**Background**

Small embroidery shops sew logos and names on flat goods and ready-made clothes, in short runs with many colours. They run their own machines and pay for the repairs. They need a computerised embroidery machine with one head and 12 needles, on its own stand, with a flat table and a border frame.

**Goals**

- Sew a field of 500 x 400 mm at up to 1,200 stitches a minute.
- Move a loaded frame of 3 kg, cloth included.
- Change between any two of 12 colours within 5 s, cut the threads and stop at a thread break, all without the operator.
- With the table off, take closed garments from 300 mm round.
- Let the owner change needles, cutting parts and the drives' quickest-wearing parts with hand tools.

**Constraints**

- Volume: 200 machines a year.
- Price: about €9,000 to the shop, so at most €5,000 to build.
- Floor space: 1,250 mm wide with the frame moving, 1,400 mm deep, 1,650 mm high.
- It must roll through a 1,000 mm doorway with its table on.
- Work surface: 750 to 950 mm above the floor.
- Mass: at most 170 kg.
- Supply: single-phase 230 V, at most 500 W.
- Needles DBxK5; style L bobbins; thread on standard cones.
- A person may lean on any point of the table's front edge with 300 N.
- Dry workshop with much lint, eight hours a day.
- Safety to IEC 60204-31. After an emergency stop, nothing may drive until someone resets it.

**Design reasoning**

**What has to move, and how fast**

At 1,200 stitches a minute a stitch lasts 50 ms. I choose a needle stroke of 50 mm, with the tip 39 mm above the plate at the top. The needle is then out of the work for about 266 degrees of the turn, or 37 ms. A 3 mm stitch in that time needs 4 × 0.003 / 0.037² = 8.8 m/s².

Either the head or the cloth can move. The head with its arm would weigh some 24 kg, so it would need 24 × 8.8 = 211 N, and the hook under the cloth would have to follow it exactly. Beam, carriage and frame come to about 10.5 kg; with the full 3 kg counted on top, to be safe, they need 13.5 × 8.8 = 119 N. The cloth moves.

**A frame that passes round a free bed**

Closed garments need a slim bed that reaches forward from a column, so no drive can cross beneath it. I put a rail on each side of the body, 440 mm apart, and a beam above the bed. Brackets of 8 mm steel reach up to the beam through slots in the rail covers. A single belt on one side would be cheaper, but the X carriage can stand 440 mm away from it, and every start would twist the beam. So one motor with two shaft ends drives a belt on each side.

The throat follows from this. The beam's rear face lies 158 mm behind the needle and moves 375 mm back. With 3 mm to spare, the column stands at 536 mm.

The beam's length follows too: the carriage's rail blocks reach 121.5 mm from its middle and travel 253 mm, then come buffer and pulley. That gives 860 mm of profile. The X motor sits behind the beam, so it adds no width, and the table can be 904 mm wide and still pass the doorway.

Y has 33-tooth pulleys of 3 mm pitch, 15.8 mm in pitch radius. A continuous 190 N takes 3.0 N m from a 4.5 N m stepper. X has 20 teeth, 9.55 mm: 125 N takes 1.2 N m from a 1.9 N m stepper, and would give 14 kg the same 8.8 m/s². Profile rails carry both axes.

**A body without a foundry**

A cast iron body would damp well. But 200 a year would have to pay for large patterns, and walls of twice my 4 mm would eat the mass limit. I weld the body from laser-cut plate and tube and mill only the seats of rails, head and bed nose afterwards, 1 mm deep. The stitch rate is 20 Hz, and the body must not ring there. A folded girder, 430 mm wide and 60 mm deep, closes the 8 mm base plate into a box between the stand's rails. I estimate the first mode near 29 Hz; that must be tested, also at 870 stitches a minute, where twice the stitch rate meets it.

**One shaft for needle, thread and hook**

A 400 W servo gives 1.27 N m. Through 24 and 36 teeth the main shaft gets 1.9 N m, and the motor turns at 1,800 rpm out of 3,000. A second belt, 36 to 18 teeth, turns the hook twice a stitch. Separate motors for needle and hook could lose their timing and break needles; a toothed belt does not slip. The 15 mm shaft carries both belts behind its rear bearing, so a middle bearing on the column's front plate keeps them from bowing it.

A crank of 25 mm and a rod of 55 mm drive the needle carrier. Its peak acceleration is 0.025 × 125.7² × (1 + 25/55) = 574 m/s², or 57 N for each 100 g. So carrier and rod are 7075 aluminium, and the driver that grips the needle bar is phenolic laminate. A cam lifts the presser foot. Another, of 42CrMo4 to be hardened, rocks the take-up lever through 44 degrees: 64 mm at its eye.

**Twelve needles in a sliding case**

At 15 mm pitch the case travels 165 mm; at 20 mm it would be 220 mm, with a wider case on the same rail block. A barrel cam with a 15 mm lead moves it against twelve pins, one turn a needle. A toothed belt would be faster but needs a lock. At a radius of 27 mm the cam's lead angle is 5.1 degrees, below a friction angle of 8.5 degrees, so it holds itself. Its stepper's 0.3 N m gives 0.3 / (0.027 × tan 13.6°) = 46 N, where a case of about 6 kg would take 12 N even at a friction of 0.2.

The same small stepper works the trimmer, the thread wiper and the jump lever, which swings the driver off the needle bar. On the trimmer's 16 mm crank it gives 19 N. One spare motor covers four places.

**Making 200 a year**

- Sheet and plate are laser cut and folded: no tools to pay for.
- Head housing, needle case and blocks are milled from aluminium.
- Beam, its cover and frame bars are sawn from extrusions.
- Motor covers are printed in PA12 and painted.
- Sensing wheels (2,400 a year) and tension knobs (4,800) are moulded. So are the tension shell and take-up cover, whose faces lie beside running thread and must be smooth. At 200 a year those two tools are my dearest choice.
- Motors, rails, belts, hook and bearings are bought.

**Wiring, assembly and service**

Fixed wiring runs up the column and along the arm. One loop feeds the beam and one the tension base. The stop button drops a relay and a contactor; both cut the 24 V of every stepper motor and of the picker solenoid at the bobbin, and the contactor also takes the mains off the servo driver. They stay off until the reset key is pressed.

The stand comes first, then the painted body on rubber pads, the Y drive, the bed with hook and knives, and the main shaft. The head housing is centred over the needle hole and dowelled. Beam, needle case, electronics, rack and table follow. The knives come out once the needle plate and the bed cover are off. The rear cover gives access to both main belts, and the frame belts are joined under their clamps.

**Check against the brief**

- Field: met. Travel is 506 x 404 mm, and at the rear edge of the field the clips stay 5 mm from the presser foot.
- 1,200 stitches a minute: the motor's speed allows it; torque and steadiness to be tested.
- 3 kg frame: met for 3 mm stitches at full speed, 119 N needed and 190 N there; longer ones may need a lower speed.
- Colour change: met, 165 mm at 50 mm/s is 3.3 s; with 1.1 s for trimming and wiping, 4.4 s of 5 s.
- Trimming and thread-break stop: built in, to be tested.
- Garments from 300 mm round: met by the bed alone, which measures at most 264 mm round as far back as the trimmer's motor, 469 mm behind the needle. The goal as a whole is missed until tubular hoops get their own holder on the carriage. Before release I must design it together with hoops narrow enough for a 300 mm garment, and work out how much of the field they leave. The model has neither the holder nor these hoops yet.
- Needles, bobbins and cones: met. The bars take the DBxK5 shank, the hook takes style L, and the tray has twelve cone pins.
- Hand-tool service of needles, knives and belts: met. Guide bushes are reamed in line after pressing, so they are a workshop job. If they prove to wear faster than the belts, the needle carrier must be sold with its bushes reamed.
- Floor space: met, 1,130 of 1,250 mm wide over the moving frame and its cloth, 1,250 of 1,400 deep, 1,475 of 1,650 high.
- Doorway: met, 904 of 1,000 mm with the frame centred.
- Work surface: met, 850 mm, between 750 and 950.
- Mass: 140 of 170 kg by estimate; to be weighed.
- Power: 239 W at the shaft and 192 W at 24 V, over 86% efficiency, make 501 W, just over the limit of 500 W. The servo driver's torque limit or the steppers' current must come down before release, and the input is to be tested.
- Leaning: 300 N at a front corner puts 400 N on one table arm. That gives 39 MPa in the arm and about 40 MPa in its post, where the steel yields at 235 MPa, and 1.3 kN in each M8 bolt. It tips the machine about its front feet with 150 N m; 140 kg near the stand's middle, 0.35 m behind them, hold with 480 N m. The welds, the inserts in the table and the tie plate below are to be tested.
- Lint and daily duty: to be tested. The rail blocks wipe their rails, but the needle bearings are open; if lint gets in, sealed ones must replace them.
- IEC 60204-31, and no drive after an emergency stop until the reset: wired for it on every motor and on the picker solenoid, to be tested. On the supply of the lamp and the fan the solenoid would stay live after a stop, so it shares the feed of the controller's motor outputs, behind the relay and the contactor.
- Cost: not costed; quotes must show before release whether it keeps to €5,000. The welded body, shared steppers, sawn profiles and printed covers serve it.

The weakest spot of the frame drives is the beam on its tall brackets. I estimate that it gives 0.18 mm at 190 N and rings at 58 Hz, close to three times the top stitch rate, so the frame's steps can excite it. The free bed needs tall brackets, but this stays open: they must get ribs that lift it well above 60 Hz, and I will test stitch accuracy there first.

design.py (build123d, millimetres) builds the pieces and their assembly, and ends with product, the parts list, where each made piece names the folder of its shop programs. Its other words: bodies: what moves as one, the first standing still; joins: how the copies of a body hold; joints: a tree, each at 0 in the pose drawn; holds_by: the pair that keeps a setting, or hand, or load; stops: copies that meet at the end of a range; loops: pins that close a linkage; couples: gears, screws, belts and cables; followers: pushed along until they touch; springs: their two ends; cables: drawn only; order: each copy with the way it comes from, and how far; show: about six seconds of the product at work; along: threaded on before the wire is fixed; prop: only held or worked on; pushed: stays until it is moved on; bends: pressed aside as the other moves; yearly: how many are made in a year; spec: the ratings, loads, sizes and flows of such a product; drives: what moves each axis; tools: tool points with their payload; tolerances: datums, sizes and fits that matter, by piece. Part 1 of 7:

FILE: design.py
"""Single-head embroidery machine: 12 needles, 500 x 400 field, on its stand, with table and border frame."""

from collections import Counter, defaultdict, namedtuple
from contextlib import contextmanager
from math import acos, asin, atan2, cos, degrees, dist, hypot, pi, radians, sin, sqrt, tan

from build123d import *


# Sizes run from the stitch point (the hole in the needle plate): x to the right, y to the rear, z up.
STITCH_HEIGHT = 850
FLOOR = -STITCH_HEIGHT
LEFT, RIGHT, FRONT, BACK, UP, DOWN = (-1, 0, 0), (1, 0, 0), (0, -1, 0), (0, 1, 0), (0, 0, 1), (0, 0, -1)
BOTH = (1, -1)
EDGE_BREAK = 0.3  # on the cut edges of large sheets and tubes that a hand meets

# Stand
STAND_HALF, STAND_FRONT, STAND_REAR, STAND_LOW, STAND_TOP = 296, -10, 750, -795, -225
LEG_WIDTH, LEG_DEPTH, STAND_SHEET, STAND_TUBE = 76, 60, 3, 70
LEG_X, LEG_INNER, STAND_MID = STAND_HALF - LEG_WIDTH / 2, STAND_HALF - LEG_WIDTH, (STAND_FRONT + STAND_REAR) / 2
CROSS_LOW, CROSS_TOP = -631, -531
SHELF_Z, SHELF_HALF = STAND_LOW + STAND_TUBE, LEG_X - STAND_TUBE / 2
FOOT_Y, CASTOR_Y, CASTOR_HOLES = (18, 722), (120, 620), 42

# Body
BASE_LOW, BASE_Z, BASE_TOP, BASE_FRONT, BODY_REAR, BASE_HALF = -215, -207, -55, 512, 764, 294.5
WALL, COVER, BULKHEAD = 4, 1.5, 10
THROAT, REAR_BULKHEAD = 536, 690
MIDDLE_FACE, REAR_FACE = THROAT + BULKHEAD, REAR_BULKHEAD + BULKHEAD
ARM_HALF, COLUMN_HALF, SKIRT_HALF, ARM_LOW, ARM_TOP, ARM_FRONT, NOSE_REAR = 65, 100, 135, 100, 254, 100, 114
SKIM = 1  # milled off the seats of rails, head and bed nose after welding
GIRDER_HALF, GIRDER_LOW, GIRDER_NOSE = 215, BASE_LOW - 60, 240
AIR_INLETS, AIR_INLET_HALF, AIR_INLET_WIDTH = (655, 675), 105, 10  # too narrow for a finger
ARM_PLAN = [(ARM_HALF, ARM_FRONT), (ARM_HALF, 410), (COLUMN_HALF, 522), (COLUMN_HALF, BODY_REAR)]
SKIRT = [(SKIRT_HALF, BASE_TOP), (SKIRT_HALF, 8), (COLUMN_HALF, 60), (COLUMN_HALF, ARM_LOW)]
COLUMN_MID, HATCH_Z, LID_TOP, LUG_Y = (THROAT + BODY_REAR) / 2, -28, ARM_TOP + WALL, 370
DIAL_Y, WINDOW_Z, VENT_Z, GUSSET = 266, 200, 195, 24
FAN, FAN_DEPTH, FAN_HOLES, CABLE_CLIP = 80, 25, 71.5, (716, 147)
HANDLE, PLUG, INLET = (670, -165), (735, -109), (560, -165)
HEAD_CABLE, BEAM_CABLE, CASE_CABLE = (10, 215), (380, 215), (95, 368)
GREASE_HOLE = (127, 205)  # a brush reaches the take-up cam's track
LID_CABLES, LAMP_CABLE, MOTOR_CABLES, X_CABLE_Y = [(-40, 155), (36, 155)], (0, 155), (145, 116), 238.5

# Table and border frame
TABLE_HALF, TABLE_FRONT, TABLE_REAR, TABLE_THICK, EDGE_BAND = 452, -482, 16, 15, 1
SUPPORT_X, SUPPORT_TUBE, SUPPORT_WALL, SUPPORT_FOOT, TIE_FRONT = 270, 40, 3, 12, -30
FRAME_HALF, FRAME_REAR, FRAME_FRONT, FRAME_FLANGE, CLOTH, CLIP_WALL = 279, 45, -410, 29, 0.4, 1
FRAME_MID, FRAME_DEPTH = (FRAME_REAR + FRAME_FRONT) / 2, (FRAME_REAR - FRAME_FRONT) / 2
RIDGE = [(-6, 14.5), (-7, 15.5), (-7, 17.5), (-4, 20), (4, 20), (7, 17.5), (7, 15.5), (6, 14.5)]
FRAME_SECTION = [(-6, 0.5), *RIDGE, (6, 11), (FRAME_FLANGE, 11), (FRAME_FLANGE, 0.5)]
LONG_CLIP, SHORT_CLIP = 266, 215
CLIP_INSIDE = [(-7.9, 12.2), (-6.7, 14.9), (-7.4, 17.7), (-4.1, 20.4)]  # flared lips; the legs grip the bare ridge by 0.15 a side

# Y axis
Y_RANGE = (-29, 375)  # the field, and 2 of overtravel at each end
Y_RAIL_X, Y_TUBE, Y_TUBE_WALL, Y_BLOCK_Y, Y_RAIL_FRONT, Y_RAIL_LENGTH, Y_RAIL_PITCH = 220, 40, 5, 102, 25, 500, 60
Y_RAIL_Z = BASE_Z + Y_TUBE - SKIM
Y_BLOCK_TOP = Y_RAIL_Z + 28  # HGH15
Y_HOLES = [Y_RAIL_FRONT + 10 + Y_RAIL_PITCH * k for k in range(9)]
Y_BELT_X, Y_SHAFT_Y, Y_SHAFT_Z, Y_IDLER_Y, Y_PILLOW_X, Y_MOTOR_X, Y_SHAFT_LENGTH = 190, 595, -157, 7, 158, 40, 126
BRACKET_X, RAIL_COVER_TOP, RAIL_COVER_INNER, GUARD_ENDS, BUFFER = 308, -110, 160, (STAND_FRONT, BASE_FRONT - 3), 12
BRACKET_THICK, BRACKET_ROOM = 8, 1.5  # the beam brackets' plate, and its room on each side in the rail cover's slot
BRACKET_FOOT = Y_BLOCK_TOP + BRACKET_THICK

# X axis
X_RANGE = (-253, 253)  # the field, and 3 of overtravel at each end
BEAM_HALF, BEAM_FRONT, BEAM_REAR, BEAM_LOW, BEAM_FLOOR, BEAM_TOP, BEAM_WALL = 430, 98, 158, 5, 13, 74, 152
BEAM_HOOD = [(BEAM_REAR, BEAM_TOP), (116, BEAM_TOP), (BEAM_FRONT, 57), (BEAM_FRONT, 34)]
HOOD_HOLE_PITCH, HOOD_HOLE_Z = 50, 43
HOOD_HOLES = [(HOOD_HOLE_PITCH * k, HOOD_HOLE_Z) for k in range(-6, 7)]
X_RAIL_Y, X_RAIL_LENGTH, X_RAIL_PITCH, X_BLOCK_X, X_PULLEY_X, X_BELT_Y, X_PULLEY_Z = 119, 748, 40, 92, 400, 142, 42.8
X_HOLES = [X_RAIL_PITCH * k for k in range(-9, 10)]
X_BLOCK_TOP = BEAM_FLOOR + 16  # MGN15H
CARRIAGE_TOP, HOLDER_FRONT, HOLDER_HALF = X_BLOCK_TOP + 3, FRAME_REAR + FRAME_FLANGE, 282
HOLDER_Y = HOLDER_FRONT + 7.5
HOLDER_PINS = [(100 * s, HOLDER_Y) for s in BOTH]  # a frame comes back to the same place
IDLER_BOSS, IDLER_TRAVEL = (-X_PULLEY_X - 4, X_PULLEY_Z), 3

# Toothed belts: teeth and outside radius of the HTD pulleys
BELT_WIDTH, BELT_BACK = 15, 1.6
CLAMP_HALF, CLAMP_EDGE, CLAMP_STEP, CLAMP_TEETH, TOOTH_PITCH, TOOTH_WIDTH, TOOTH_DEPTH = 20, 8, 1.1, 13, 3, 2, 1.3  # for HTD 3M belt
CLAMP_GROOVES = [TOOTH_PITCH * (k - CLAMP_TEETH // 2) for k in range(CLAMP_TEETH)]
X_PULLEY, Y_PULLEY, MOTOR_PULLEY, SHAFT_PULLEY, HOOK_PULLEY = (20, 9.2), (33, 15.4), (24, 18.5), (36, 28.1), (18, 13.8)

# Main drive and bed
SHAFT_Z, SHAFT_D, SHAFT_FRONT, SHAFT_REAR, HOOK_Z, LOWER_D, HOOK_FRONT = 185, 15, 48, 757, -22, 12, 14
MOTOR_X, MOTOR_Z, MOTOR_BELT_Y, HOOK_BELT_Y, COLLAR_Y, FLAT = 62, 8.3, 713, 740, 678, 0.5
HOOK_BORE, HOOK_HUB, HOOK_SCREW_Y, HOOK_SCREW_ANGLES = 7.94, 16, 20, (45, 135)  # style L rotary hook
HOOK_IDLER, TENSIONER_FOOT = (39, 85), 5  # takes up a 560 belt
BED_HALF, BED_LOW, BED_FRONT, BED_NOSE = 27, -66, -20, (26, 66)
BED_INNER, BED_FLOOR, NOSE_LOW = BED_HALF - WALL, BED_LOW + WALL, -47
NOSE_PLAY = 0.04  # on each side of the nose in its seat
PLATE_THICK, KNIFE_THICK, KNIFE_STROKE, KNIFE_PIN, KNIFE_MOTOR, SMALL_CRANK = 2.5, 0.6, 27, (102, -10), (490, -36), 16
NOSE_TOP = -PLATE_THICK - KNIFE_THICK
KNIFE_TOP = NOSE_TOP - 0.01
KNIFE_LOW = KNIFE_TOP - KNIFE_THICK
KNIFE_PLUNGER = (0, 37.5, KNIFE_LOW - 5.4)  # presses the moving knife up to the fixed one
FIXED_EDGE_Y, FIXED_BEVEL, KNIFE_EYE_Y, CATCHER_LEAF = 18, 30, 20.5, 0.3
PICKER_Y, PICKER_Z, PICKER_PRONG, PICKER_STROKE = -16, BED_LOW + 8, 6.3, 6  # the prongs stop 0.2 before the bobbin
DOOR_PIVOT, DOOR_HEEL, DOOR_HALF = (22, -52), 8, BED_HALF + 2.3
DOOR_SWING = 2 * degrees(atan2(DOOR_HEEL, DOOR_PIVOT[1] - BED_LOW))
KNIFE_SWING = degrees(asin(KNIFE_STROKE / 2 / SMALL_CRANK))

# Head
HEAD_HALF, HEAD_ROOM, HEAD_LOW, HEAD_FOOT, HEAD_ROOF, HEAD_BRIDGE, HEAD_TOP, HEAD_WALL = 43, 37, 58, 68, 215, 221, 226, 84
THROW, ROD_LENGTH, ROD_Y, GUIDE_Y, BAR_D, PLAY = 25, 55, 43, 24, 7.5, 0.04
CRANK_PIN_Z = SHAFT_Z + THROW
WRIST_Z = CRANK_PIN_Z - ROD_LENGTH
DRIVER_LOW, DRIVER_TOP, FIN_LOW, JAW_HALF, SPINE_Y, DRIVER_SPRING = 163, 204, 136, 2.5, 31, (9.5, 180)
JAW_PLAY, DRIVER_PLAY, BUSH_D, BUSH_LENGTH, LEAD_IN = 0.2, 0.06, 10, 10, 0.5
DRIVER_SWELL = 0.1  # more room in the carrier for the laminate, which swells
TONGUE = [(2, 10, 5), (2, 15.5, 1.9)]  # of the boss; the jaw, swung aside, passes it
SLIDE_X, SLIDE_FOOT, SLIDE_LOW, SLIDE_TOP, LINK_Y, LINK_X, LINK_LENGTH = 21, 110, 118, 138, 53, 11.5, 47
GUIDES, WICKS = [(0, GUIDE_Y), (SLIDE_X, GUIDE_Y)], [(6.2, GUIDE_Y), (SLIDE_X - 6.2, GUIDE_Y)]
PRESSER_CAM_Y, PRESSER_CAM_WIDTH, ROLLER_R, PRESSER_LEVER_Y = 61, 5, 7.5, 67
LEVER_BUSH, LEVER_RECESS, LEVER_PLAY = 16, 0.8, 0.3  # the presser lever's bush stands back for the pin's head, and is kept between that and the wall
LEVER_PIN_Y = HEAD_WALL - LEVER_BUSH - LEVER_PLAY
PRESSER_PIVOT, PRESSER_ARM, PRESSER_TAIL = (-14, 156), (42, -2), (16, 154)  # (x, z); length and angle of each arm
PRESSER_PACE, PRESSER_BRAKES = 0.95, 100  # the slide's share of the bar's speed, and the shaft's angle from which it slows down
HEAD_DOWELS = [(27 * s, 170) for s in BOTH]  # reamed through head and nose plate once the needle is centred
LEVER_PIVOT, LEVER_EYE, LEVER_X, LEVER_SWING = (33, 242), (-78, 35), -7.5, 44  # each lever stands midway between two needle bars
CLAW_PIVOT, CLAW_LIFT, CLAW_BACK, CLAW_TAIL, NOTCH_ANGLE, NOTCH_R, RELEASE_Y = (17, 263), 4, 256, 248.5, 60, 8.2, 55
RELEASE_TOP = CLAW_PIVOT[1] + (CLAW_TAIL - CLAW_PIVOT[1]) / cos(radians(CLAW_LIFT)) + (RELEASE_Y - CLAW_PIVOT[0]) * tan(radians(CLAW_LIFT))
ROCKER_PIVOT, ROCKER_ARM, ROCKER_TAIL, ROLLER_REACH, TAKE_UP_CAM_Y = (92, 217), 49, 28, 5.5, 121
ROCKER_RISE = degrees(atan2(LEVER_PIVOT[1] - ROCKER_PIVOT[1], ROCKER_PIVOT[0] - LEVER_PIVOT[0]))
ROCKER_SWING = degrees(asin(dist(LEVER_PIVOT, ROCKER_PIVOT) * sin(radians(LEVER_SWING / 2)) / ROCKER_ARM)) - LEVER_SWING / 2
SIDE_MOTOR_X, JUMP_MOTOR, JUMP_PIN, JUMP_SWING, JUMP_X = -ARM_HALF - 3, (76, 198), (33.5, 140), 10, -48
WIPER_MOTOR, WIPER_REST, WIPER_SWING, WIPER_LINE, WIPER_GUIDE, WIPER_LENGTH = (76, 146), 80, 150, 234, 60, 131
WIPER_POST_LENGTH = 8  # the hook's shank passes between two idle feet
WIPER_X = -HEAD_HALF - WIPER_POST_LENGTH - 2.15
COLOUR_AXIS, COLOUR_D, COLOUR_LENGTH, COLOUR_GROOVE, COLOUR_DEPTH, BRACKET_HALF = (97, 290), 60, 22, 6.2, 6, 23
BLUNT_WIDTH, BLUNT_DEPTH = 3, 7  # the cuts that take the thin ends off the colour cam's rib

# Needle case
NEEDLES, PITCH = 12, 15
NEEDLE_X = [PITCH * k for k in range(NEEDLES)]
CASE_TRAVEL = NEEDLE_X[-1]
CASE_LEFT, CASE_RIGHT, CASE_FRONT, CASE_REAR, CASE_LOW, CASE_TOP, CASE_POST, CHEEK = -22, 188, -17, 9, 78, 300, 11, 3
POST_X = (-16.5, 181.5)
LOWER_GUIDE_TOP, UPPER_GUIDE = 90, (204, 216)
BACK_BAR, CASE_RAIL_Z, CASE_BLOCK_Y = (28, 46, 258), 268, 59
BAR_LOW, BAR_LENGTH, NEEDLE_TIP, NEEDLE_SCREW_Z, BOSS_Z = 68, 222, 39, 72, 191
BAR_TOP = BAR_LOW + BAR_LENGTH
BOSS_NOSE, BAR_GUIDE_Y, BAR_GUIDE_THICK = 7, -8.7, 3
SOLE_Z, FOOT_TOP, FOOT_SHEET, FOOT_STROKE, CUSHION = 34.5, 146, 1.2, 33, 2
FOOT_FACE, FOOT_SHANK, FOOT_TONGUE, FOOT_GAP, FELT = -6.7, 8, 11.3, 0.5, 2  # the tongue ends short of the driver's jaw
PRESSER_LIFT, FINGER_TOP, FINGER_TIP, FINGER_STEM = FOOT_STROKE - FOOT_GAP, FOOT_TOP - FOOT_GAP - CUSHION, 6.3, 12

# A thread runs from the top guide down to its check spring, up to the take-up lever, and down through the middle and lower guides and the needle clamp.
# Both legs at the lever grow with its stroke of 64, which takes up 127.
COVER_FRONT, COVER_TOP, LOWER_ROW, MIDDLE_ROW, TOP_ROW, GUIDE_SCREW_V, TOP_SCREW_V = -40, 299, 76, 168, 286, 10, 8
LOWER_EYE, MIDDLE_EYE, TOP_EYE, EYELET_HOLE = 8.5, 26, 20, 4.2
CHECK_AXIS, CHECK_ENDS, CHECK_FRONT, CHECK_SLOT, KEYWAY, KEYWAY_ANGLE = (-24, 189), (-11, 175), -39, 6.8, 1.5, -72
CHECK_WIRE, CHECK_COIL, CHECK_TURNS, CHECK_PITCH, CHECK_ARM, CHECK_EYE, CHECK_CURL, CHECK_TAIL, CHECK_PRELOAD = 0.6, 4.5, 5, 0.7, 20, 2.5, 310, 0.9, 35
HOLDER_ARM, TAPE_Y, TAPE_Z = 35, (19, 23), (34.5, 42)  # the thread holder behind the needles

# Tension base, tray and rack
LEAN, FACE_LENGTH, SHELL_WALL, SHELL_REAR = 20, 194, 3, 84
DRAFT = 1.1
SHELL_FILLET, COVER_FILLET = 1.5, 1  # inside, between the walls of the tension shell and of the take-up cover
OUT = (0, -cos(radians(LEAN)), sin(radians(LEAN)))
IN = tuple(-v for v in OUT)
FACE = Plane((0, CASE_FRONT, CASE_TOP), x_dir=RIGHT, z_dir=OUT)
CASE_FACE = Plane((0, CASE_FRONT, 0), x_dir=RIGHT, z_dir=FRONT)
SHELL_BACK = [(SHELL_REAR, 460), (SHELL_REAR, 350), (60, CASE_TOP)]
BACK_SLOPE = degrees(atan2(SHELL_BACK[1][1] - CASE_TOP, SHELL_REAR - SHELL_BACK[2][0]))
TENSIONERS = [(x, 110 if k % 2 else 143) for k, x in enumerate(NEEDLE_X)]
WHEELS = [(x, 15 if k % 2 else 49) for k, x in enumerate(NEEDLE_X)]
WHEEL_DISC, WHEEL_GROOVE, WHEEL_RIM, MAGNET_SEAT = 2.5, 7.3, 9.3, -6  # heights above the face
GUIDE_ROWS, TUBE_ROW, GUIDE_SCREW_X, ALARM_LAMP = (80, 160), 192, (22.5, 142.5), (-13, 93)
BOARD_THICK, BREAK_BOARD, BREAK_BOARD_DEPTH, BREAK_PLUG, LAMP_PLUG = 1.6, (-10, 175, 9, 72), 13, (45, 66), (-3, 66)
BREAK_BOARD_HOLES = [(x, v) for x in (7.5, 157.5) for v in (32, 66)]
POWER_BOARD, POWER_BOARD_AT = (84, 120), (68, -135)
POWER_BOARD_HOLES = [(37 * s, 55 * t) for s in BOTH for t in BOTH]
POWER_TERMINALS = {"supply": (25, -42), "logic": (-25, -42), "drives": (-25, 38), "stop": (0, -48), "servo": (30, 38), "contactor": (27, 28), "sensors": (-32, -12)}
BOX_Y, DRIVER_X, SERVO_DRIVER_X, SUPPLY_X, CONTROLLER_AT = 690, (-190, -235), 201, 256, (-45, -135)
CONTACTOR_AT, LUG, TOOTHED = (156, 695), 0.8, 0.6
PANEL_X, PANEL_Y, PANEL_LOW, PANEL_TOP, PANEL_ARM = 250, 235, 150, 400, 6
STOP_AT = (PANEL_X, PANEL_Y - 17.5, PANEL_TOP)
TRAY_HALF, TRAY_FRONT, TRAY_REAR, TRAY_Z, TRAY_TOP = 225, 292, 570, 268, 270
CONE_X, CONE_Y = (-145, -48, 48, 145), (334, 407, 480)
POST_Y, POST_HEIGHT, SOCKET_DEPTH, SPINE_Z, RACK_Z, RACK_HALF = (316, 459), 174, 40, 597, 605, 200
RACK_Y, RACK_EYE, RACK_LIP_EYE = [y - 6 for y in CONE_Y], 14, 14
RACK_FACE = Plane((0, 290, RACK_Z + 2), x_dir=RIGHT, z_dir=OUT)
PRE_TENSION_X, PRE_TENSION_V, RACK_LIP_V = [2 * x - CASE_TRAVEL for x in NEEDLE_X], -15, -34
TUBE_SAG, TUBE_FAN = 24, (7, 0, -0.5)  # at the middle of the first thread tube, and from each tube to the next

# Coil springs: outside, wire, fitted length, free length, active coils
SPRINGS = {"bar": (9, 0.55, BAR_TOP - UPPER_GUIDE[1], 128, 27), "foot": (9.5, 0.7, BOSS_Z - FOOT_TOP - FOOT_SHEET, 70, 18), "claw": (4, 0.5, 12, 15, 10), "lifted claw": (4, 0.5, 10.75, 15, 10),
           "presser": (11.5, 1.1, HEAD_ROOF - SLIDE_TOP, 122, 28), "driver": (5, 0.45, 12, 15, 9), "tension": (8, 0.6, 10, 14, 5)}

# Bearing seats, N7
SEAT_6004, SEAT_6001, SEAT_NA4902, SEAT_688, SEAT_696 = (d - 0.01 for d in (42, 28, 28, 16, 15))

# Holes reamed under size for m6 dowels
FOR_DOWEL = {d: round(d - 0.02, 2) for d in (4, 6, 8)}

# Turned pieces: half sections as (radius, height)
BAR_R = (BAR_D - PLAY) / 2
MAIN_CUP = [(SEAT_6004 / 2 + LEAD_IN, 0), (33, 0), (33, 14.5), (32.5, 15), (17, 15), (17, 12), (SEAT_6004 / 2, 12), (SEAT_6004 / 2, LEAD_IN)]
HOOK_CUP = [(SEAT_6001 / 2 + LEAD_IN, 0), (26, 0), (26, 10.5), (25.5, 11), (11, 11), (11, 8), (SEAT_6001 / 2, 8), (SEAT_6001 / 2, LEAD_IN)]
ADAPTER_BUSH = [(7.5, 0), (13, 0), (13, 12), (10.006, 12), (10.006, 23.5), (9.5, 24), (7.5, 24)]  # m5 journal for a 6004
DEGREE_DIAL = [(7.5, 0), (55, 0), (55, 19), (54, 20), (16, 20), (16, 32), (7.5, 32)]
CLIP_R, CLIP_THICK, CLIP_GROOVE = 2.5, 0.7, 0.8  # DIN 6799 5
BAR_GROOVE, WRIST_GROOVE, WRIST_LENGTH = FOOT_TOP - CUSHION - CLIP_THICK - BAR_LOW, ROD_Y + 3.1 - SPINE_Y, 16.8


def chamfered(d, length, chamfer=0.5):
    return [(0, 0), (d / 2 - chamfer, 0), (d / 2, chamfer), (d / 2, length - chamfer), (d / 2 - chamfer, length), (0, length)]


def clip_groove(radius, low):
    return [(radius, low), (CLIP_R, low), (CLIP_R, low + CLIP_GROOVE), (radius, low + CLIP_GROOVE)]


NEEDLE_BAR = [(0.85, 0), (BAR_R - 0.4, 0), (BAR_R, 0.4), *clip_groove(BAR_R, BAR_GROOVE), (BAR_R, BAR_LENGTH - 0.3), (BAR_R - 0.3, BAR_LENGTH), (0, BAR_LENGTH),
              (0, 9), (0.85, 9)]  # takes a DBxK5 shank
WRIST_PIN = [(0, 0), (2.6, 0), (3.015, 0.7), (3.015, 8), (2.985, 8), *clip_groove(2.985, WRIST_GROOVE), (2.985, WRIST_LENGTH - 0.2), (2.8, WRIST_LENGTH),
             (0, WRIST_LENGTH)]  # 0.03 tight in its hole, 0.03 free in a 6 H7 bush
LEVER_PIN_LENGTH = ARM_FRONT - LEVER_PIN_Y
LEVER_PIN = [(0, -LEVER_PIN_LENGTH), (3.6, -LEVER_PIN_LENGTH), (4, 0.8 - LEVER_PIN_LENGTH), (4, 0), (5.5, 0), (5.5, 1), (0, 1)]  # pressed in until it meets the nose plate
CROWN, CROWN_BORE = [(4.9, 0), (5.5, 3.5), (4.9, 7)], 7  # the take-up roller runs on a needle cage K 4 x 7 x 7, and is crowned as it tilts in its track
ROLLER_SLEEVE, ROLLER_END = ROLLER_REACH - CROWN[1][1], ROLLER_REACH + CROWN[1][1] + 0.1
ROLLER_PIN = [(0, -9), (1.7, -9), (2, -8.4), (2, ROLLER_END), (4, ROLLER_END), (4, ROLLER_END + 1), (0, ROLLER_END + 1)]
GUIDE_BUSH = [(BAR_D / 2 + 0.3, 0), (4.7, 0), (BUSH_D / 2 + 0.015, 0.6), (BUSH_D / 2 + 0.015, BUSH_LENGTH), (BAR_D / 2, BUSH_LENGTH), (BAR_D / 2, 0.3)]  # reamed in line once pressed in
CHECK_SHAFT = chamfered(8, CHECK_ENDS[1] - CHECK_ENDS[0])
GUIDE_LENGTH = HEAD_BRIDGE - HEAD_LOW
GUIDE_SHAFT = chamfered(2 * BAR_R, GUIDE_LENGTH)
MAIN_SHAFT = chamfered(SHAFT_D, SHAFT_REAR - SHAFT_FRONT)
HOOK_NOSE = [(HOOK_BORE / 2 - LEAD_IN, 0), (HOOK_BORE / 2, LEAD_IN), (HOOK_BORE / 2, 11.5), (LOWER_D / 2 - LEAD_IN, 11.5), (LOWER_D / 2, 12)]
HOOK_SHAFT, Y_SHAFT = [(0, 0), *HOOK_NOSE, *chamfered(LOWER_D, SHAFT_REAR - HOOK_FRONT)[3:]], chamfered(LOWER_D, Y_SHAFT_LENGTH)
MAIN_FLATS = [y - SHAFT_FRONT for y in (SHAFT_FRONT + 6, PRESSER_CAM_Y + 13, TAKE_UP_CAM_Y + 20, MOTOR_BELT_Y + 13, HOOK_BELT_Y + 12.5)]
HOOK_FLATS, Y_FLATS, FLAT_HALF = [HOOK_BELT_Y + 12.5 - HOOK_FRONT], [22, 117.5], 3.5
CASE_WIDTH = CASE_RIGHT - CASE_LEFT
TAKE_UP_SHAFT = chamfered(7.9, CASE_WIDTH)
TAKE_UP_HUB = [(4, 0), (5.7, 0), (6.03, 0.4), (6.03, 2), (9, 2), (9, PITCH - 0.05), (4, PITCH - 0.05)]
END_SLEEVE, LONG_END_SLEEVE = 13.45, 16.45
END_SLEEVES = {-1: ("End sleeve", CASE_LEFT), NEEDLES: ("Long end sleeve", NEEDLES * PITCH + LEVER_X - 1)}  # before the first and behind the last lever or claw, and where they start
COLOUR_SHAFT = [(2.5, 0), (5.5, 0), (5.99, 0.5), (5.99, 41.5), (5.5, 42), (4, 42), (4, 44), (3, 44), (3, 73.5), (2.5, 74), (0, 74), (0, 16), (2.5, 16)]
COLOUR_CAM = [(6, 0), (COLOUR_D / 2, 0), (COLOUR_D / 2, COLOUR_LENGTH), (15, COLOUR_LENGTH), (15, 32), (6, 32)]
TAKE_UP_CAM, TRACK, TRACK_DEPTH = [(7.5, 0), (46, 0), (46, 14), (17, 14), (16, 15), (16, 26), (7.5, 26)], 11.25, 10
TENSION_STUD = [(0, -7), (1.5, -7), (2, -6.5), (2, -1.1), (1.5, -1.1), (1.5, 0), (4, 0), (4, 3), (2, 3), (2, 23.5), (1.5, 24), (0, 24)]
CONE_PIN = [(0, -7), (1.5, -7), (2, -6.5), (2, -1.1), (1.5, -1.1), (1.5, 0), (4, 0), (4, 38), (2.5, 40), (0, 40)]
RACK_POST = [(0, 0), (11, 0), (11, 144), (14, 144), (14, 169), (10, POST_HEIGHT), (8, POST_HEIGHT), (8, POST_HEIGHT - SOCKET_DEPTH), (0, POST_HEIGHT - SOCKET_DEPTH)]
ROD_Z = LID_TOP + POST_HEIGHT - SOCKET_DEPTH


def polar(radius, angle, centre=(0, 0)):
    return centre[0] + radius * cos(radians(angle)), centre[1] + radius * sin(radians(angle))


def heading(start, end):
    return degrees(atan2(end[1] - start[1], end[0] - start[0]))


def square(side, centre=(0, 0)):
    return [(centre[0] + s * side / 2, centre[1] + t * side / 2) for s in BOTH for t in BOTH]


def spot(plane, u, v, w=0):
    return tuple(plane.from_local_coords((u, v, w)))


PRESSER_TIP, PRESSER_ROLLER = polar(*PRESSER_ARM, PRESSER_PIVOT), polar(*PRESSER_TAIL, PRESSER_PIVOT)
SLIDE_PIN = (LINK_X, PRESSER_TIP[1] - sqrt(LINK_LENGTH ** 2 - (PRESSER_TIP[0] - LINK_X) ** 2))
KNIFE_CRANK_PIN = polar(SMALL_CRANK, 90 - KNIFE_SWING, KNIFE_MOTOR)
WIPER_PIN, WIPER_POST = polar(SMALL_CRANK, WIPER_REST, WIPER_MOTOR), polar(WIPER_GUIDE, WIPER_LINE, WIPER_MOTOR)
TAPER = heading(*ARM_PLAN[1:3])
LEFT_VENT = Plane((-(ARM_HALF + COLUMN_HALF) / 2, (ARM_PLAN[1][1] + ARM_PLAN[2][1]) / 2, VENT_Z), x_dir=UP, z_dir=(*polar(1, 270 - TAPER), 0))

# Screw patterns. Each stands once, and gives the clearance holes, the tapped holes and the screws' places.
CAP, BUTTON, SUNK, GRUB, TAPPING = "Cap screw", "Button screw", "Countersunk screw", "Set screw", "Tapping screw"
STANDARD = {CAP: "ISO4762", BUTTON: "ISO7380", SUNK: "ISO10642", GRUB: "ISO4026", TAPPING: "TAPPING"}
THREAD_PITCH = {3: 0.5, 4: 0.7, 5: 0.8, 6: 1, 8: 1.25, 10: 1.5, 12: 1.75, 16: 1}
CLEARANCE = {2.9: 3.4, 3: 3.4, 4: 4.5, 5: 5.5, 6: 6.6, 8: 9, 10: 11}
CLINCH = {3: (4.2, 6.3, 1.5), 4: (5.4, 7.9, 2)}  # hole, body and height of self-clinching nuts
NEMA17, NEMA23, NEMA34, SERVO_HOLES = 31, 47.14, 69.6, 49.5
Pattern = namedtuple("Pattern", "kind d length grip seats")


def screws(kind, d, length, grip, way, points, mirrored=False):
    """Screws whose heads bear at the points and look along way; grip is what they pass before their thread."""
    seats = [(p, way) for p in points]
    return Pattern(kind, d, length, grip, seats + [((-p[0], *p[1:]), (-w[0], *w[1:])) for p, w in seats if mirrored])


def grub(d, length, centre, radius, way):
    """A set screw whose tip bears on a shaft of that radius."""
    return screws(GRUB, d, length, 0, way, [tuple(Vector(centre) + Vector(way) * (radius + length))])


LEG_BOLTS = screws(BUTTON, 8, 90, LEG_WIDTH, RIGHT, [(STAND_HALF, y, z) for y in (35, 705) for z in (STAND_LOW + 35, STAND_TOP - 35)], True)
CROSS_BOLTS = screws(BUTTON, 8, 16, 6, RIGHT, [(SHELF_HALF, y, z) for y in (33, 707) for z in (CROSS_LOW + 24, CROSS_TOP - 24)], True)
SHELF_SCREWS = screws(BUTTON, 6, 16, COVER, LEFT, [(SHELF_HALF - COVER, STAND_MID + 200 * s, SHELF_Z - 20) for s in BOTH], True)
CASTOR_SCREWS = screws(BUTTON, 6, 16, 3, DOWN, [(*p, STAND_LOW - 3) for y in CASTOR_Y for p in square(CASTOR_HOLES, (LEG_X, y))], True)
BODY_BOLTS = screws(CAP, 10, 100, 88, UP, [(LEG_X, y, BASE_Z) for y in (75, 580)], True)
TABLE_SCREWS = screws(CAP, 5, 50, SUPPORT_TUBE + 1.2, DOWN, [(SUPPORT_X, y, -TABLE_THICK - SUPPORT_TUBE - 1.2) for y in (-60, -380)], True)
SUPPORT_BOLTS = screws(CAP, 8, 20, SUPPORT_FOOT, UP, [(SUPPORT_X + 12 * s, 38, BASE_Z + SUPPORT_FOOT) for s in BOTH], True)
LID_SCREWS = screws(BUTTON, 4, 10, WALL, UP, [(80, REAR_BULKHEAD + BULKHEAD / 2, LID_TOP)], True)
LID_NOSE_SCREW = screws(BUTTON, 4, 10, WALL, UP, [(53, ARM_FRONT + 7, LID_TOP)])
HATCH_SCREWS = screws(BUTTON, 4, 6, COVER, RIGHT, [(SKIRT_HALF + COVER, COLUMN_MID + 36 * s, HATCH_Z) for s in BOTH], True)
BEZEL_SCREWS = screws(BUTTON, 3, 5, 1, LEFT, [(-ARM_HALF - 1, DIAL_Y, WINDOW_Z + 28 * s) for s in BOTH])
BASE_COVER_SCREWS = screws(BUTTON, 4, 10, COVER, RIGHT, [(STAND_HALF, y, BASE_Z - 4) for y in (535, 745)], True)
BASE_REAR_SCREWS = screws(BUTTON, 4, 10, COVER, BACK, [(150, BODY_REAR + COVER, BASE_Z - 4)], True)
PILLARS = [(120, -60), (75, 235)]
PILLAR_STUDS = screws(CAP, 4, 8, 0, BACK, [(x, REAR_FACE, z) for x, z in PILLARS], True)
REAR_COVER_SCREWS = screws(BUTTON, 4, 10, COVER, BACK, [(x, BODY_REAR + COVER, z) for x, z in PILLARS], True)
RAIL_COVER_SCREWS = screws(BUTTON, 4, 6, COVER, RIGHT, [(Y_RAIL_X + Y_TUBE / 2 + COVER, y, BASE_Z + 20) for y in (130, 480)], True)
BOX_SCREWS = screws(BUTTON, 4, 10, 2, UP, [(x, BOX_Y + 64 * s, BASE_Z + 2) for x in (*DRIVER_X, SERVO_DRIVER_X, SUPPLY_X) for s in BOTH])
CONTROLLER_SCREWS = screws(BUTTON, 4, 10, 2, BACK, [(CONTROLLER_AT[0], REAR_FACE + 2, CONTROLLER_AT[1] + 64 * s) for s in BOTH])
BOARD_STUDS = screws(CAP, 3, 6, 0, BACK, [(POWER_BOARD_AT[0] + u, REAR_FACE, POWER_BOARD_AT[1] + v) for u, v in POWER_BOARD_HOLES])
POWER_BOARD_SCREWS = screws(BUTTON, 3, 6, BOARD_THICK, BACK, [(x, y + 8 + BOARD_THICK, z) for (x, y, z), _ in BOARD_STUDS.seats])
PANEL_ARM_SCREWS = screws(CAP, 4, 10, PANEL_ARM, RIGHT, [(ARM_HALF + PANEL_ARM, y, z) for y, z in square(36, (PANEL_Y + 76, 190))])
PANEL_SCREWS = screws(CAP, 5, 12, PANEL_ARM, BACK, [(x, PANEL_Y + PANEL_ARM, z) for x, z in square(40, (PANEL_X, 190))])
CONTACTOR_SCREWS = screws(BUTTON, 4, 10, 2, UP, [(CONTACTOR_AT[0], CONTACTOR_AT[1] + 50 * s, BASE_Z + 2) for s in BOTH])
EARTH_SCREW = screws(BUTTON, 5, 8, LUG + TOOTHED, UP, [(275, 612, BASE_Z + LUG + TOOTHED)])
COVER_EARTH_SCREW = screws(BUTTON, 5, 10, COVER + EARTH_SCREW.grip, RIGHT, [(STAND_HALF, 600, -130)])
LAMP_SCREWS = screws(CAP, 3, 12, 8, DOWN, [(42, 135, ARM_LOW - 8)], True)
FAN_SCREWS = screws(BUTTON, 4, 35, WALL + FAN_DEPTH, tuple(LEFT_VENT.z_dir), [spot(LEFT_VENT, *p) for p in square(FAN_HOLES)])
CABLE_CLIP_SCREW = screws(BUTTON, 4, 10, WALL + 1, LEFT, [(-COLUMN_HALF, *CABLE_CLIP)])

Y_RAIL_SCREWS = screws(CAP, 4, 16, 9.7, UP, [(Y_RAIL_X, y, Y_RAIL_Z + 9.7) for y in Y_HOLES[1:-1]], True)
Y_BUFFER_SCREWS = screws(CAP, 4, 35, 15 + BUFFER, UP, [(Y_RAIL_X, y, Y_RAIL_Z + 15 + BUFFER) for y in (Y_HOLES[0], Y_HOLES[-1])], True)
Y_BLOCK_SCREWS = screws(CAP, 4, 12, BRACKET_THICK, UP, [(*p, BRACKET_FOOT) for p in square(26, (Y_RAIL_X, Y_BLOCK_Y))], True)
Y_CLAMP_SCREWS = screws(CAP, 4, 14, BRACKET_THICK, UP, [(Y_BELT_X - 13, Y_BLOCK_Y + 12 * s, BRACKET_FOOT) for s in BOTH], True)
Y_IDLER_SCREWS = screws(CAP, 4, 30, 22.8, UP, [(x, Y_IDLER_Y + v, Y_RAIL_Z + 22.8) for v in (-6, 6) for x in (220, 231)], True)
Y_PILLOW_SCREWS = screws(CAP, 5, 20, 12, UP, [(Y_PILLOW_X, Y_SHAFT_Y + 29 * s, BASE_Z + 12) for s in BOTH], True)
Y_MOTOR_SCREWS = screws(CAP, 5, 20, 16, RIGHT, [(Y_MOTOR_X + 8, *p) for p in square(NEMA34, (Y_SHAFT_Y, Y_SHAFT_Z))])
Y_SWITCH, X_SWITCH = (207.5, 32.5, Y_RAIL_Z), (-384.5, 131.5, BEAM_FLOOR)  # each faces the end of a steel rail block, and trips 1.5 before the buffer
Y_SWITCH_SCREWS = screws(BUTTON, 3, 20, 14, UP, [(Y_SWITCH[0], Y_SWITCH[1] + 5 * s, Y_RAIL_Z + 14) for s in BOTH])
X_SWITCH_SCREWS = screws(BUTTON, 3, 20, 14, UP, [(X_SWITCH[0] + 5 * s, X_SWITCH[1], BEAM_FLOOR + 14) for s in BOTH])
BEAM_SCREWS = screws(CAP, 5, 16, BRACKET_THICK, DOWN, [(x, y, BEAM_LOW - BRACKET_THICK) for x in (258, 276) for y in (107, 144)], True)
X_RAIL_SCREWS = screws(CAP, 3, 12, 5.5, UP, [(x, X_RAIL_Y, BEAM_FLOOR + 5.5) for x in X_HOLES if abs(x) in (40, 160, 280, 360)])
X_BUFFER_SCREWS = screws(CAP, 4, 20, BUFFER, UP, [(382, X_RAIL_Y, BEAM_FLOOR + BUFFER)], True)
X_BLOCK_SCREWS = screws(SUNK, 3, 6, 3, UP, [(*p, CARRIAGE_TOP) for p in square(25, (X_BLOCK_X, X_RAIL_Y))], True)
X_CLAMP_SCREWS = screws(CAP, 4, 8, 3, DOWN, [(12, X_BELT_Y - 13, X_BLOCK_TOP)], True)
X_MOTOR_SCREWS = screws(CAP, 4, 10, 4, BACK, [(x, BEAM_REAR + 4, z) for x, z in square(NEMA23, (X_PULLEY_X, X_PULLEY_Z))])
X_COVER_SCREWS = screws(BUTTON, 3, 8, 3, BACK, [(360, BEAM_REAR + 3, z) for z in (22, 64)])
HOOD_SCREWS = screws(BUTTON, 3, 8, 2, UP, [(x, BEAM_REAR - 3, BEAM_TOP) for x in (80, 240, 400)], True)
END_CAP_SCREWS = screws(BUTTON, 3, 8, 2, RIGHT, [(BEAM_HALF + 2, 110, BEAM_LOW + 4), (BEAM_HALF + 2, BEAM_REAR - 3, 52)], True)
X_IDLER_SCREWS = screws(CAP, 4, 12, 6.8, BACK, [(IDLER_BOSS[0], BEAM_REAR + 6.8, X_PULLEY_Z + 16 * s) for s in BOTH])
JACK_SCREW = screws(CAP, 3, 25, 16, LEFT, [(-BEAM_HALF - 2, BEAM_REAR - 3, X_PULLEY_Z)])
HOLDER_SCREWS = screws(CAP, 5, 12, 3, UP, [(x, HOLDER_Y, CARRIAGE_TOP) for x in (120, 155)], True)
FRAME_SCREWS = screws(CAP, 4, 20, 15, BACK, [(x, HOLDER_FRONT + 15, 5.75) for x in (85, 255)], True)

MOTOR_SCREWS = screws(BUTTON, 5, 25, 1.2 + BULKHEAD + 6, BACK, [(x, REAR_FACE + 1.2, z) for x, z in square(SERVO_HOLES, (MOTOR_X, MOTOR_Z))])
CUP_ANGLES, MAIN_CUP_R, HOOK_CUP_R = (30, 150, 270), 27, 20
MAIN_CUP_SCREWS = screws(BUTTON, 4, 20, BULKHEAD, BACK, [(x, REAR_FACE, z) for x, z in (polar(MAIN_CUP_R, a, (0, SHAFT_Z)) for a in CUP_ANGLES)])
HOOK_CUP_SCREWS = screws(BUTTON, 4, 20, BULKHEAD, BACK, [(x, REAR_FACE, z) for x, z in (polar(HOOK_CUP_R, a, (0, HOOK_Z)) for a in CUP_ANGLES)])
MIDDLE_MAIN_SCREWS, MIDDLE_HOOK_SCREWS = (screws(BUTTON, 4, 20, BULKHEAD + 0.8, FRONT, [(x, THROAT - 0.8, z) for (x, _, z), _ in rear.seats])
                                          for rear in (MAIN_CUP_SCREWS, HOOK_CUP_SCREWS))
DISC_Y = DIAL_Y - 11
DISC_SCREWS = screws(BUTTON, 3, 6, 1, FRONT, [(25, DISC_Y, SHAFT_Z)], True)
ZERO_SENSOR_SCREWS = screws(BUTTON, 3, 6, 2, UP, [(10, DISC_Y, ARM_LOW + WALL + 2)], True)
TENSIONER_SCREWS = screws(CAP, 4, 12, TENSIONER_FOOT + 0.8, BACK, [(HOOK_IDLER[0], REAR_FACE + TENSIONER_FOOT + 0.8, HOOK_IDLER[1] + 21 * s) for s in BOTH])
NOSE_SCREWS = screws(BUTTON, 4, 10, WALL - SKIM + 0.8, RIGHT, [(BED_HALF + 0.8, y, -40) for y in (38, 58)], True)
CATCHER_SCREWS = screws(BUTTON, 3, 5, CATCHER_LEAF, FRONT, [(17, BED_NOSE[0] - CATCHER_LEAF, -10.5)], True)
PLATE_SCREWS = screws(SUNK, 3, 8, -NOSE_TOP, UP, [(17, 46, 0)], True)
KNIFE_SCREWS = screws(BUTTON, 3, 5, KNIFE_THICK, UP, [(0, KNIFE_PIN[0] + 4.5 * s, KNIFE_TOP) for s in BOTH])
KNIFE_MOTOR_SCREWS = screws(BUTTON, 3, 8, WALL, LEFT, [(BED_INNER, *p) for p in square(NEMA17, KNIFE_MOTOR)])
BED_COVER_SCREWS = screws(BUTTON, 3, 5, 1.2, RIGHT, [(BED_HALF + 1.2, y, -10) for y in (130, 522)], True)
SOLENOID_SCREWS = screws(BUTTON, 3, 5, COVER, DOWN, [(0, y, BED_LOW - COVER) for y in (-3, 9)])
FINGER_SCREWS = screws(BUTTON, 3, 8, WALL, LEFT, [(-BED_HALF, -8.5, z) for z in (-14, -21)])
PICKER_SCREW = screws(BUTTON, 3, 5, 1, FRONT, [(0, PICKER_Y - 1, PICKER_Z)])

HEAD_SCREWS = screws(CAP, 6, 25, ARM_FRONT - HEAD_WALL, FRONT, [(27, HEAD_WALL, z) for z in (135, 200)], True)
GIB_SCREWS = screws(SUNK, 3, 16, 10, DOWN, [(11, 15, HEAD_LOW)], True)
PRESSER_GUIDE_SCREWS = screws(BUTTON, 4, 12, HEAD_HALF - HEAD_ROOM, RIGHT, [(HEAD_HALF, LINK_Y + 7.5, z) for z in (86, 110)])
RELEASE_SCREWS = screws(BUTTON, 3, 10, CASE_BLOCK_Y - RELEASE_Y, FRONT, [(LEVER_X + 11 * s, RELEASE_Y, 243) for s in BOTH])
RAIL_BRACKET_SCREWS = screws(CAP, 4, 35, 26, UP, [(17, y, 252) for y in (72, 82)], True)
CASE_BLOCK_SCREWS = screws(BUTTON, 3, 10, 7, BACK, [(x, CASE_BLOCK_Y + 7, z) for x, z in square(20, (0, CASE_RAIL_Z))])
EAR_HOLES = [(64, 236), (88, 236)]
MOTOR_EAR_SCREWS = screws(BUTTON, 4, 10, 4, LEFT, [(-BRACKET_HALF - 4, *p) for p in EAR_HOLES])
BEARING_EAR_SCREWS = screws(CAP, 4, 16, 8, RIGHT, [(BRACKET_HALF + 8, *p) for p in EAR_HOLES])
COLOUR_MOTOR_SCREWS = screws(BUTTON, 3, 8, 4, RIGHT, [(-BRACKET_HALF, *p) for p in square(NEMA17, COLOUR_AXIS)])
COLOUR_COVER_SCREWS = screws(TAPPING, 2.9, 13, 4, RIGHT, [(-BRACKET_HALF, COLOUR_AXIS[0] + 12 * s, 316) for s in BOTH])
POSITION_SCREWS = screws(CAP, 3, 16, 10, RIGHT, [(BRACKET_HALF + 18, COLOUR_AXIS[0], COLOUR_AXIS[1] + 15 * s) for s in BOTH])
SIDE_PLATE_SCREWS = screws(BUTTON, 4, 8, 3, LEFT, [(SIDE_MOTOR_X, 124, z) for z in (150, 232)])
SIDE_MOTOR_SCREWS = screws(BUTTON, 3, 6, 3, RIGHT, [(-ARM_HALF, *p) for c in (JUMP_MOTOR, WIPER_MOTOR) for p in square(NEMA17, c)])
JUMP_COVER_SCREWS = screws(BUTTON, 3, 8, 3.5, LEFT, [(SIDE_MOTOR_X - 3.5, 111, z) for z in (178, 216)])

CHEEK_HOLES = [*[(-4, z) for z in (113, 157, 245, 284)], LEVER_PIVOT, CLAW_PIVOT, (35, 268), (35, 288)]
LEFT_CHEEK_SCREWS = screws(BUTTON, 4, 10, CHEEK, LEFT, [(CASE_LEFT - CHEEK, *p) for p in CHEEK_HOLES])
RIGHT_CHEEK_SCREWS = screws(BUTTON, 4, 10, CHEEK, RIGHT, [(CASE_RIGHT + CHEEK, *p) for p in CHEEK_HOLES])
CASE_RAIL_HOLES = [CASE_TRAVEL / 2 + 25 * k for k in range(-4, 5)]  # MGN12
CASE_RAIL_SCREWS = screws(CAP, 3, 10, 3.5, BACK, [(x, BACK_BAR[1] + 3.5, CASE_RAIL_Z) for x in CASE_RAIL_HOLES[1::3]])
CASE_STOP_SCREWS = screws(CAP, 3, 6, 0, BACK, [(x, BACK_BAR[1] + 8, CASE_RAIL_Z) for x in (-25.5, CASE_TRAVEL + 25.5)])
STRIP_SCREWS = screws(SUNK, 3, 8, 2.5, BACK, [(NEEDLE_X[k] + PITCH / 2, CASE_REAR + 2.5, 84) for k in (0, 5, 10)])
FACEPLATE_SCREWS = screws(BUTTON, 3, 6, 1, FRONT, [(x, CASE_FRONT - 1, 125) for x in POST_X])
LOWER_GUIDE_SCREWS, MIDDLE_GUIDE_SCREWS = (screws(BUTTON, 3, 8, grip, FRONT, [(x, CASE_FRONT - grip, z + GUIDE_SCREW_V) for x in POST_X]) for z, grip in ((LOWER_ROW, 1.5), (MIDDLE_ROW, 2)))
TOP_GUIDE_SCREWS = screws(BUTTON, 3, 10, 4, FRONT, [(x, CASE_FRONT - 4, TOP_ROW + TOP_SCREW_V) for x in POST_X])
TAKE_UP_COVER_SCREWS = screws(CAP, 3, 30, CASE_FRONT - COVER_FRONT, FRONT, [(x, COVER_FRONT, 218) for x in POST_X])
CHECK_SCREWS = [screws(BUTTON, 3, 6, 1, (s, 0, 0), [(x + s, *CHECK_AXIS)]) for x, s in zip(CHECK_ENDS, (-1, 1))]

FOOT_GUIDE_SCREWS = screws(BUTTON, 3, 10, 5, FRONT, [(NEEDLE_X[k] + PITCH / 2, FOOT_FACE - 5, 85) for k in (1, 4, 6, 9)])
BAR_GUIDE_SCREWS = screws(BUTTON, 3, 10, 5, FRONT, [(x, y, sum(UPPER_GUIDE) / 2) for (x, y, _), _ in FOOT_GUIDE_SCREWS.seats])
THREAD_HOLDER_HOLES = [(-12, 71.5), (-3.5, 71.5)]
THREAD_HOLDER_SCREWS = [screws(BUTTON, 3, 6, COVER, (s, 0, 0), [(x + s * (CHEEK + COVER), *p) for p in THREAD_HOLDER_HOLES]) for x, s in ((CASE_LEFT - HOLDER_ARM, -1), (CASE_RIGHT, 1))]
NEEDLE_SCREWS = screws(GRUB, 3, 4, 0, FRONT, [(x, -4.81, NEEDLE_SCREW_Z) for x in NEEDLE_X])
BAR_SCREWS = screws(BUTTON, 4, 8, 0, UP, [(x, 0, BAR_TOP) for x in NEEDLE_X])
BOSS_SCREWS = screws(GRUB, 4, 5, 0, FRONT, [(x, -BAR_R - 5, BOSS_Z + 4.5) for x in NEEDLE_X])
TENSION_FOOT_SCREWS = screws(CAP, 4, 10, 2, UP, [(x, 41, CASE_TOP + 2) for x in (20.5, 140.5)])
SHELL_SCREWS = screws(BUTTON, 3, 8, SHELL_WALL, OUT, [spot(FACE, x, v) for x, v in ((-12, 16), (-12, 125), (178, 68), (178, 150))])
FACE_GUIDE_SCREWS = screws(BUTTON, 3, 8, SHELL_WALL + 1, OUT, [spot(FACE, x, v, 1) for x in GUIDE_SCREW_X for v in (*(row + GUIDE_SCREW_V for row in GUIDE_ROWS), TUBE_ROW - GUIDE_SCREW_V)])
FACE_STUDS = screws(CAP, 4, 7, SHELL_WALL, OUT, [spot(FACE, *p) for p in TENSIONERS])
BREAK_BOARD_SCREWS = screws(BUTTON, 3, 6, BOARD_THICK, IN, [spot(FACE, *p, -BREAK_BOARD_DEPTH - BOARD_THICK) for p in BREAK_BOARD_HOLES])
SHELL_BACK_SCREWS = screws(BUTTON, 3, 5, 1, (0, *polar(1, BACK_SLOPE - 90)), [(x, *polar(1, BACK_SLOPE - 90, polar(34, BACK_SLOPE, SHELL_BACK[2]))) for x in (45, 121)])

TRAY_SCREWS = screws(BUTTON, 5, 25, TRAY_TOP - ARM_TOP, UP, [(52, LUG_Y, TRAY_TOP), (80, THROAT + BULKHEAD / 2, TRAY_TOP)], True)
POST_SCREWS = screws(CAP, 8, 20, WALL, DOWN, [(0, y, ARM_TOP) for y in POST_Y])
SPINE_SCREWS = screws(CAP, 6, 20, 8, UP, [(0, y, RACK_Z) for y in POST_Y])
RACK_SCREWS = screws(BUTTON, 4, 10, 2, UP, [(9, y + 13, RACK_Z + 2) for y in (RACK_FACE.origin.Y, *RACK_Y)], True)
RACK_STUDS = screws(CAP, 4, 7, 2, OUT, [spot(RACK_FACE, x, PRE_TENSION_V) for x in PRE_TENSION_X])
PIN_STUDS = screws(CAP, 4, 7, 2, UP, [(x, y, TRAY_TOP) for x in CONE_X for y in CONE_Y])

# ---------------------------------------------------------------- features

CUT, KEEP = Mode.SUBTRACT, Mode.INTERSECT
HERE = Location()
ALONG = {"x": RIGHT, "y": BACK, "z": UP}
STANDING, HANGING = (Align.CENTER, Align.CENTER, Align.MIN), (Align.CENTER, Align.CENTER, Align.MAX)


def on(point, way=UP, x=None):
    """A place whose z looks along way."""
    return Plane(point, x_dir=x or (BACK if abs(way[0]) > 0.9 else RIGHT), z_dir=way).location


def across(axis, at):
    """The sketch plane square to an axis: (y, z) for x, (x, z) for y, (x, y) for z."""
    return {"x": Plane.YZ.offset(at), "y": Plane.XZ.offset(-at), "z": Plane.XY.offset(at)}[axis]


def outline(points, plane):
    """A sketch through the points; a third number rounds that corner."""
    if sum(a[0] * b[1] - a[1] * b[0] for a, b in zip(points, [*points[1:], points[0]])) < 0:
        points = points[::-1]
    with BuildSketch(plane) as sketch:
        Polygon(*[p[:2] for p in points], align=None)
        for u, v, radius in (p for p in points if len(p) > 2 and p[2]):
            fillet(sketch.vertices().sort_by_distance((u, v, 0))[0], radius)
    return sketch.sketch


def rect(u0, u1, v0, v1, radius=0):
    return [(u0, v0, radius), (u1, v0, radius), (u1, v1, radius), (u0, v1, radius)]


def around(centre, width, height, radius=0):
    return rect(centre[0] - width / 2, centre[0] + width / 2, centre[1] - height / 2, centre[1] + height / 2, radius)


def symmetric(half):
    return [*half, *[(-p[0], *p[1:]) for p in reversed(half)]]


def prism(axis, start, end, points, mode=Mode.ADD):
    extrude(outline(points, across(axis, min(start, end))), abs(end - start), dir=ALONG[axis], mode=mode)


def block(x0, x1, y0, y1, z0, z1, mode=Mode.ADD):
    prism("z", z0, z1, rect(x0, x1, y0, y1), mode)


def rod(axis, start, end, d, centres=((0, 0),), mode=Mode.ADD):
    with BuildSketch(across(axis, min(start, end))) as sketch:
        with Locations(*centres):
            Circle(d / 2)
    extrude(sketch.sketch, abs(end - start), dir=ALONG[axis], mode=mode)


def bore(axis, start, end, d, centres=((0, 0),)):
    rod(axis, start, end, d, centres, CUT)


def slot(axis, start, end, width, a, b, mode=CUT):
    with BuildSketch(across(axis, min(start, end))) as sketch:
        with Locations(((a[0] + b[0]) / 2, (a[1] + b[1]) / 2)):
            SlotCenterToCenter(dist(a, b), width, rotation=heading(a, b))
    extrude(sketch.sketch, abs(end - start), dir=ALONG[axis], mode=mode)


def hexagon(start, end, flats, mode=Mode.ADD):
    prism("z", start, end, [polar(flats / 2 / cos(pi / 6), 60 * k) for k in range(6)], mode)


def turned(profile, mode=Mode.ADD):
    revolve(outline(profile, Plane.XZ), Axis.Z, mode=mode)


def beside(path, gap):
    """The path moved to its left."""
    ways = [heading(a, b) for a, b in zip(path, path[1:])]
    halves = [((b - a + 180) % 360 - 180) / 2 for a, b in zip([ways[0], *ways], [*ways, ways[-1]])]
    return [polar(gap / cos(radians(h)), w + h + 90, p) for p, w, h in zip(path, [ways[0], *ways], halves)]


def sides(path, thick, radius=None):
    """Both faces of a sheet that lies left of the path, with their bend radii."""
    radius = radius or thick
    lefts = [(heading(b, c) - heading(a, b)) % 360 < 180 for a, b, c in zip(path, path[1:], path[2:])]
    near = [(*p, r) for p, r in zip(path, [0, *[radius + thick * left for left in lefts], 0])]
    far = [(*p, r) for p, r in zip(beside(path, thick), [0, *[radius + thick * (not left) for left in lefts], 0])]
    return near, far


def folded(axis, start, end, path, thick, radius=None):
    near, far = sides(path, thick, radius)
    prism(axis, start, end, near + far[::-1])


def break_edges(sheet, thick, size):
    """A chamfer on both sides of a sheet's outline and cut-outs; none on a blank as it is cut, where size is 0."""
    cut = [face for face in sheet.faces() if 2 * face.area < thick * face.outer_wire().length]
    rims = Counter(edge for face in cut for edge in face.edges() if len(face.edges()) > 3)
    if size:
        chamfer([edge for edge, count in rims.items() if count == 1], size)


def drill(places, d, depth):
    with Locations(*places):
        Cylinder(d / 2, depth, align=HANGING, mode=CUT)


def seats(pattern, down=0, at=HERE):
    return [at.inverse() * on(p, w) * Pos(0, 0, -down) for p, w in pattern.seats]


def clear(*patterns, at=HERE):
    """Clearance holes."""
    for s in patterns:
        drill(seats(s, 0, at), CLEARANCE[s.d], s.grip)
        if s.kind == SUNK:
            with Locations(*seats(s, 0, at)):
                Cone(s.d / 2, 1.13 * s.d, 0.63 * s.d, align=HANGING, mode=CUT)
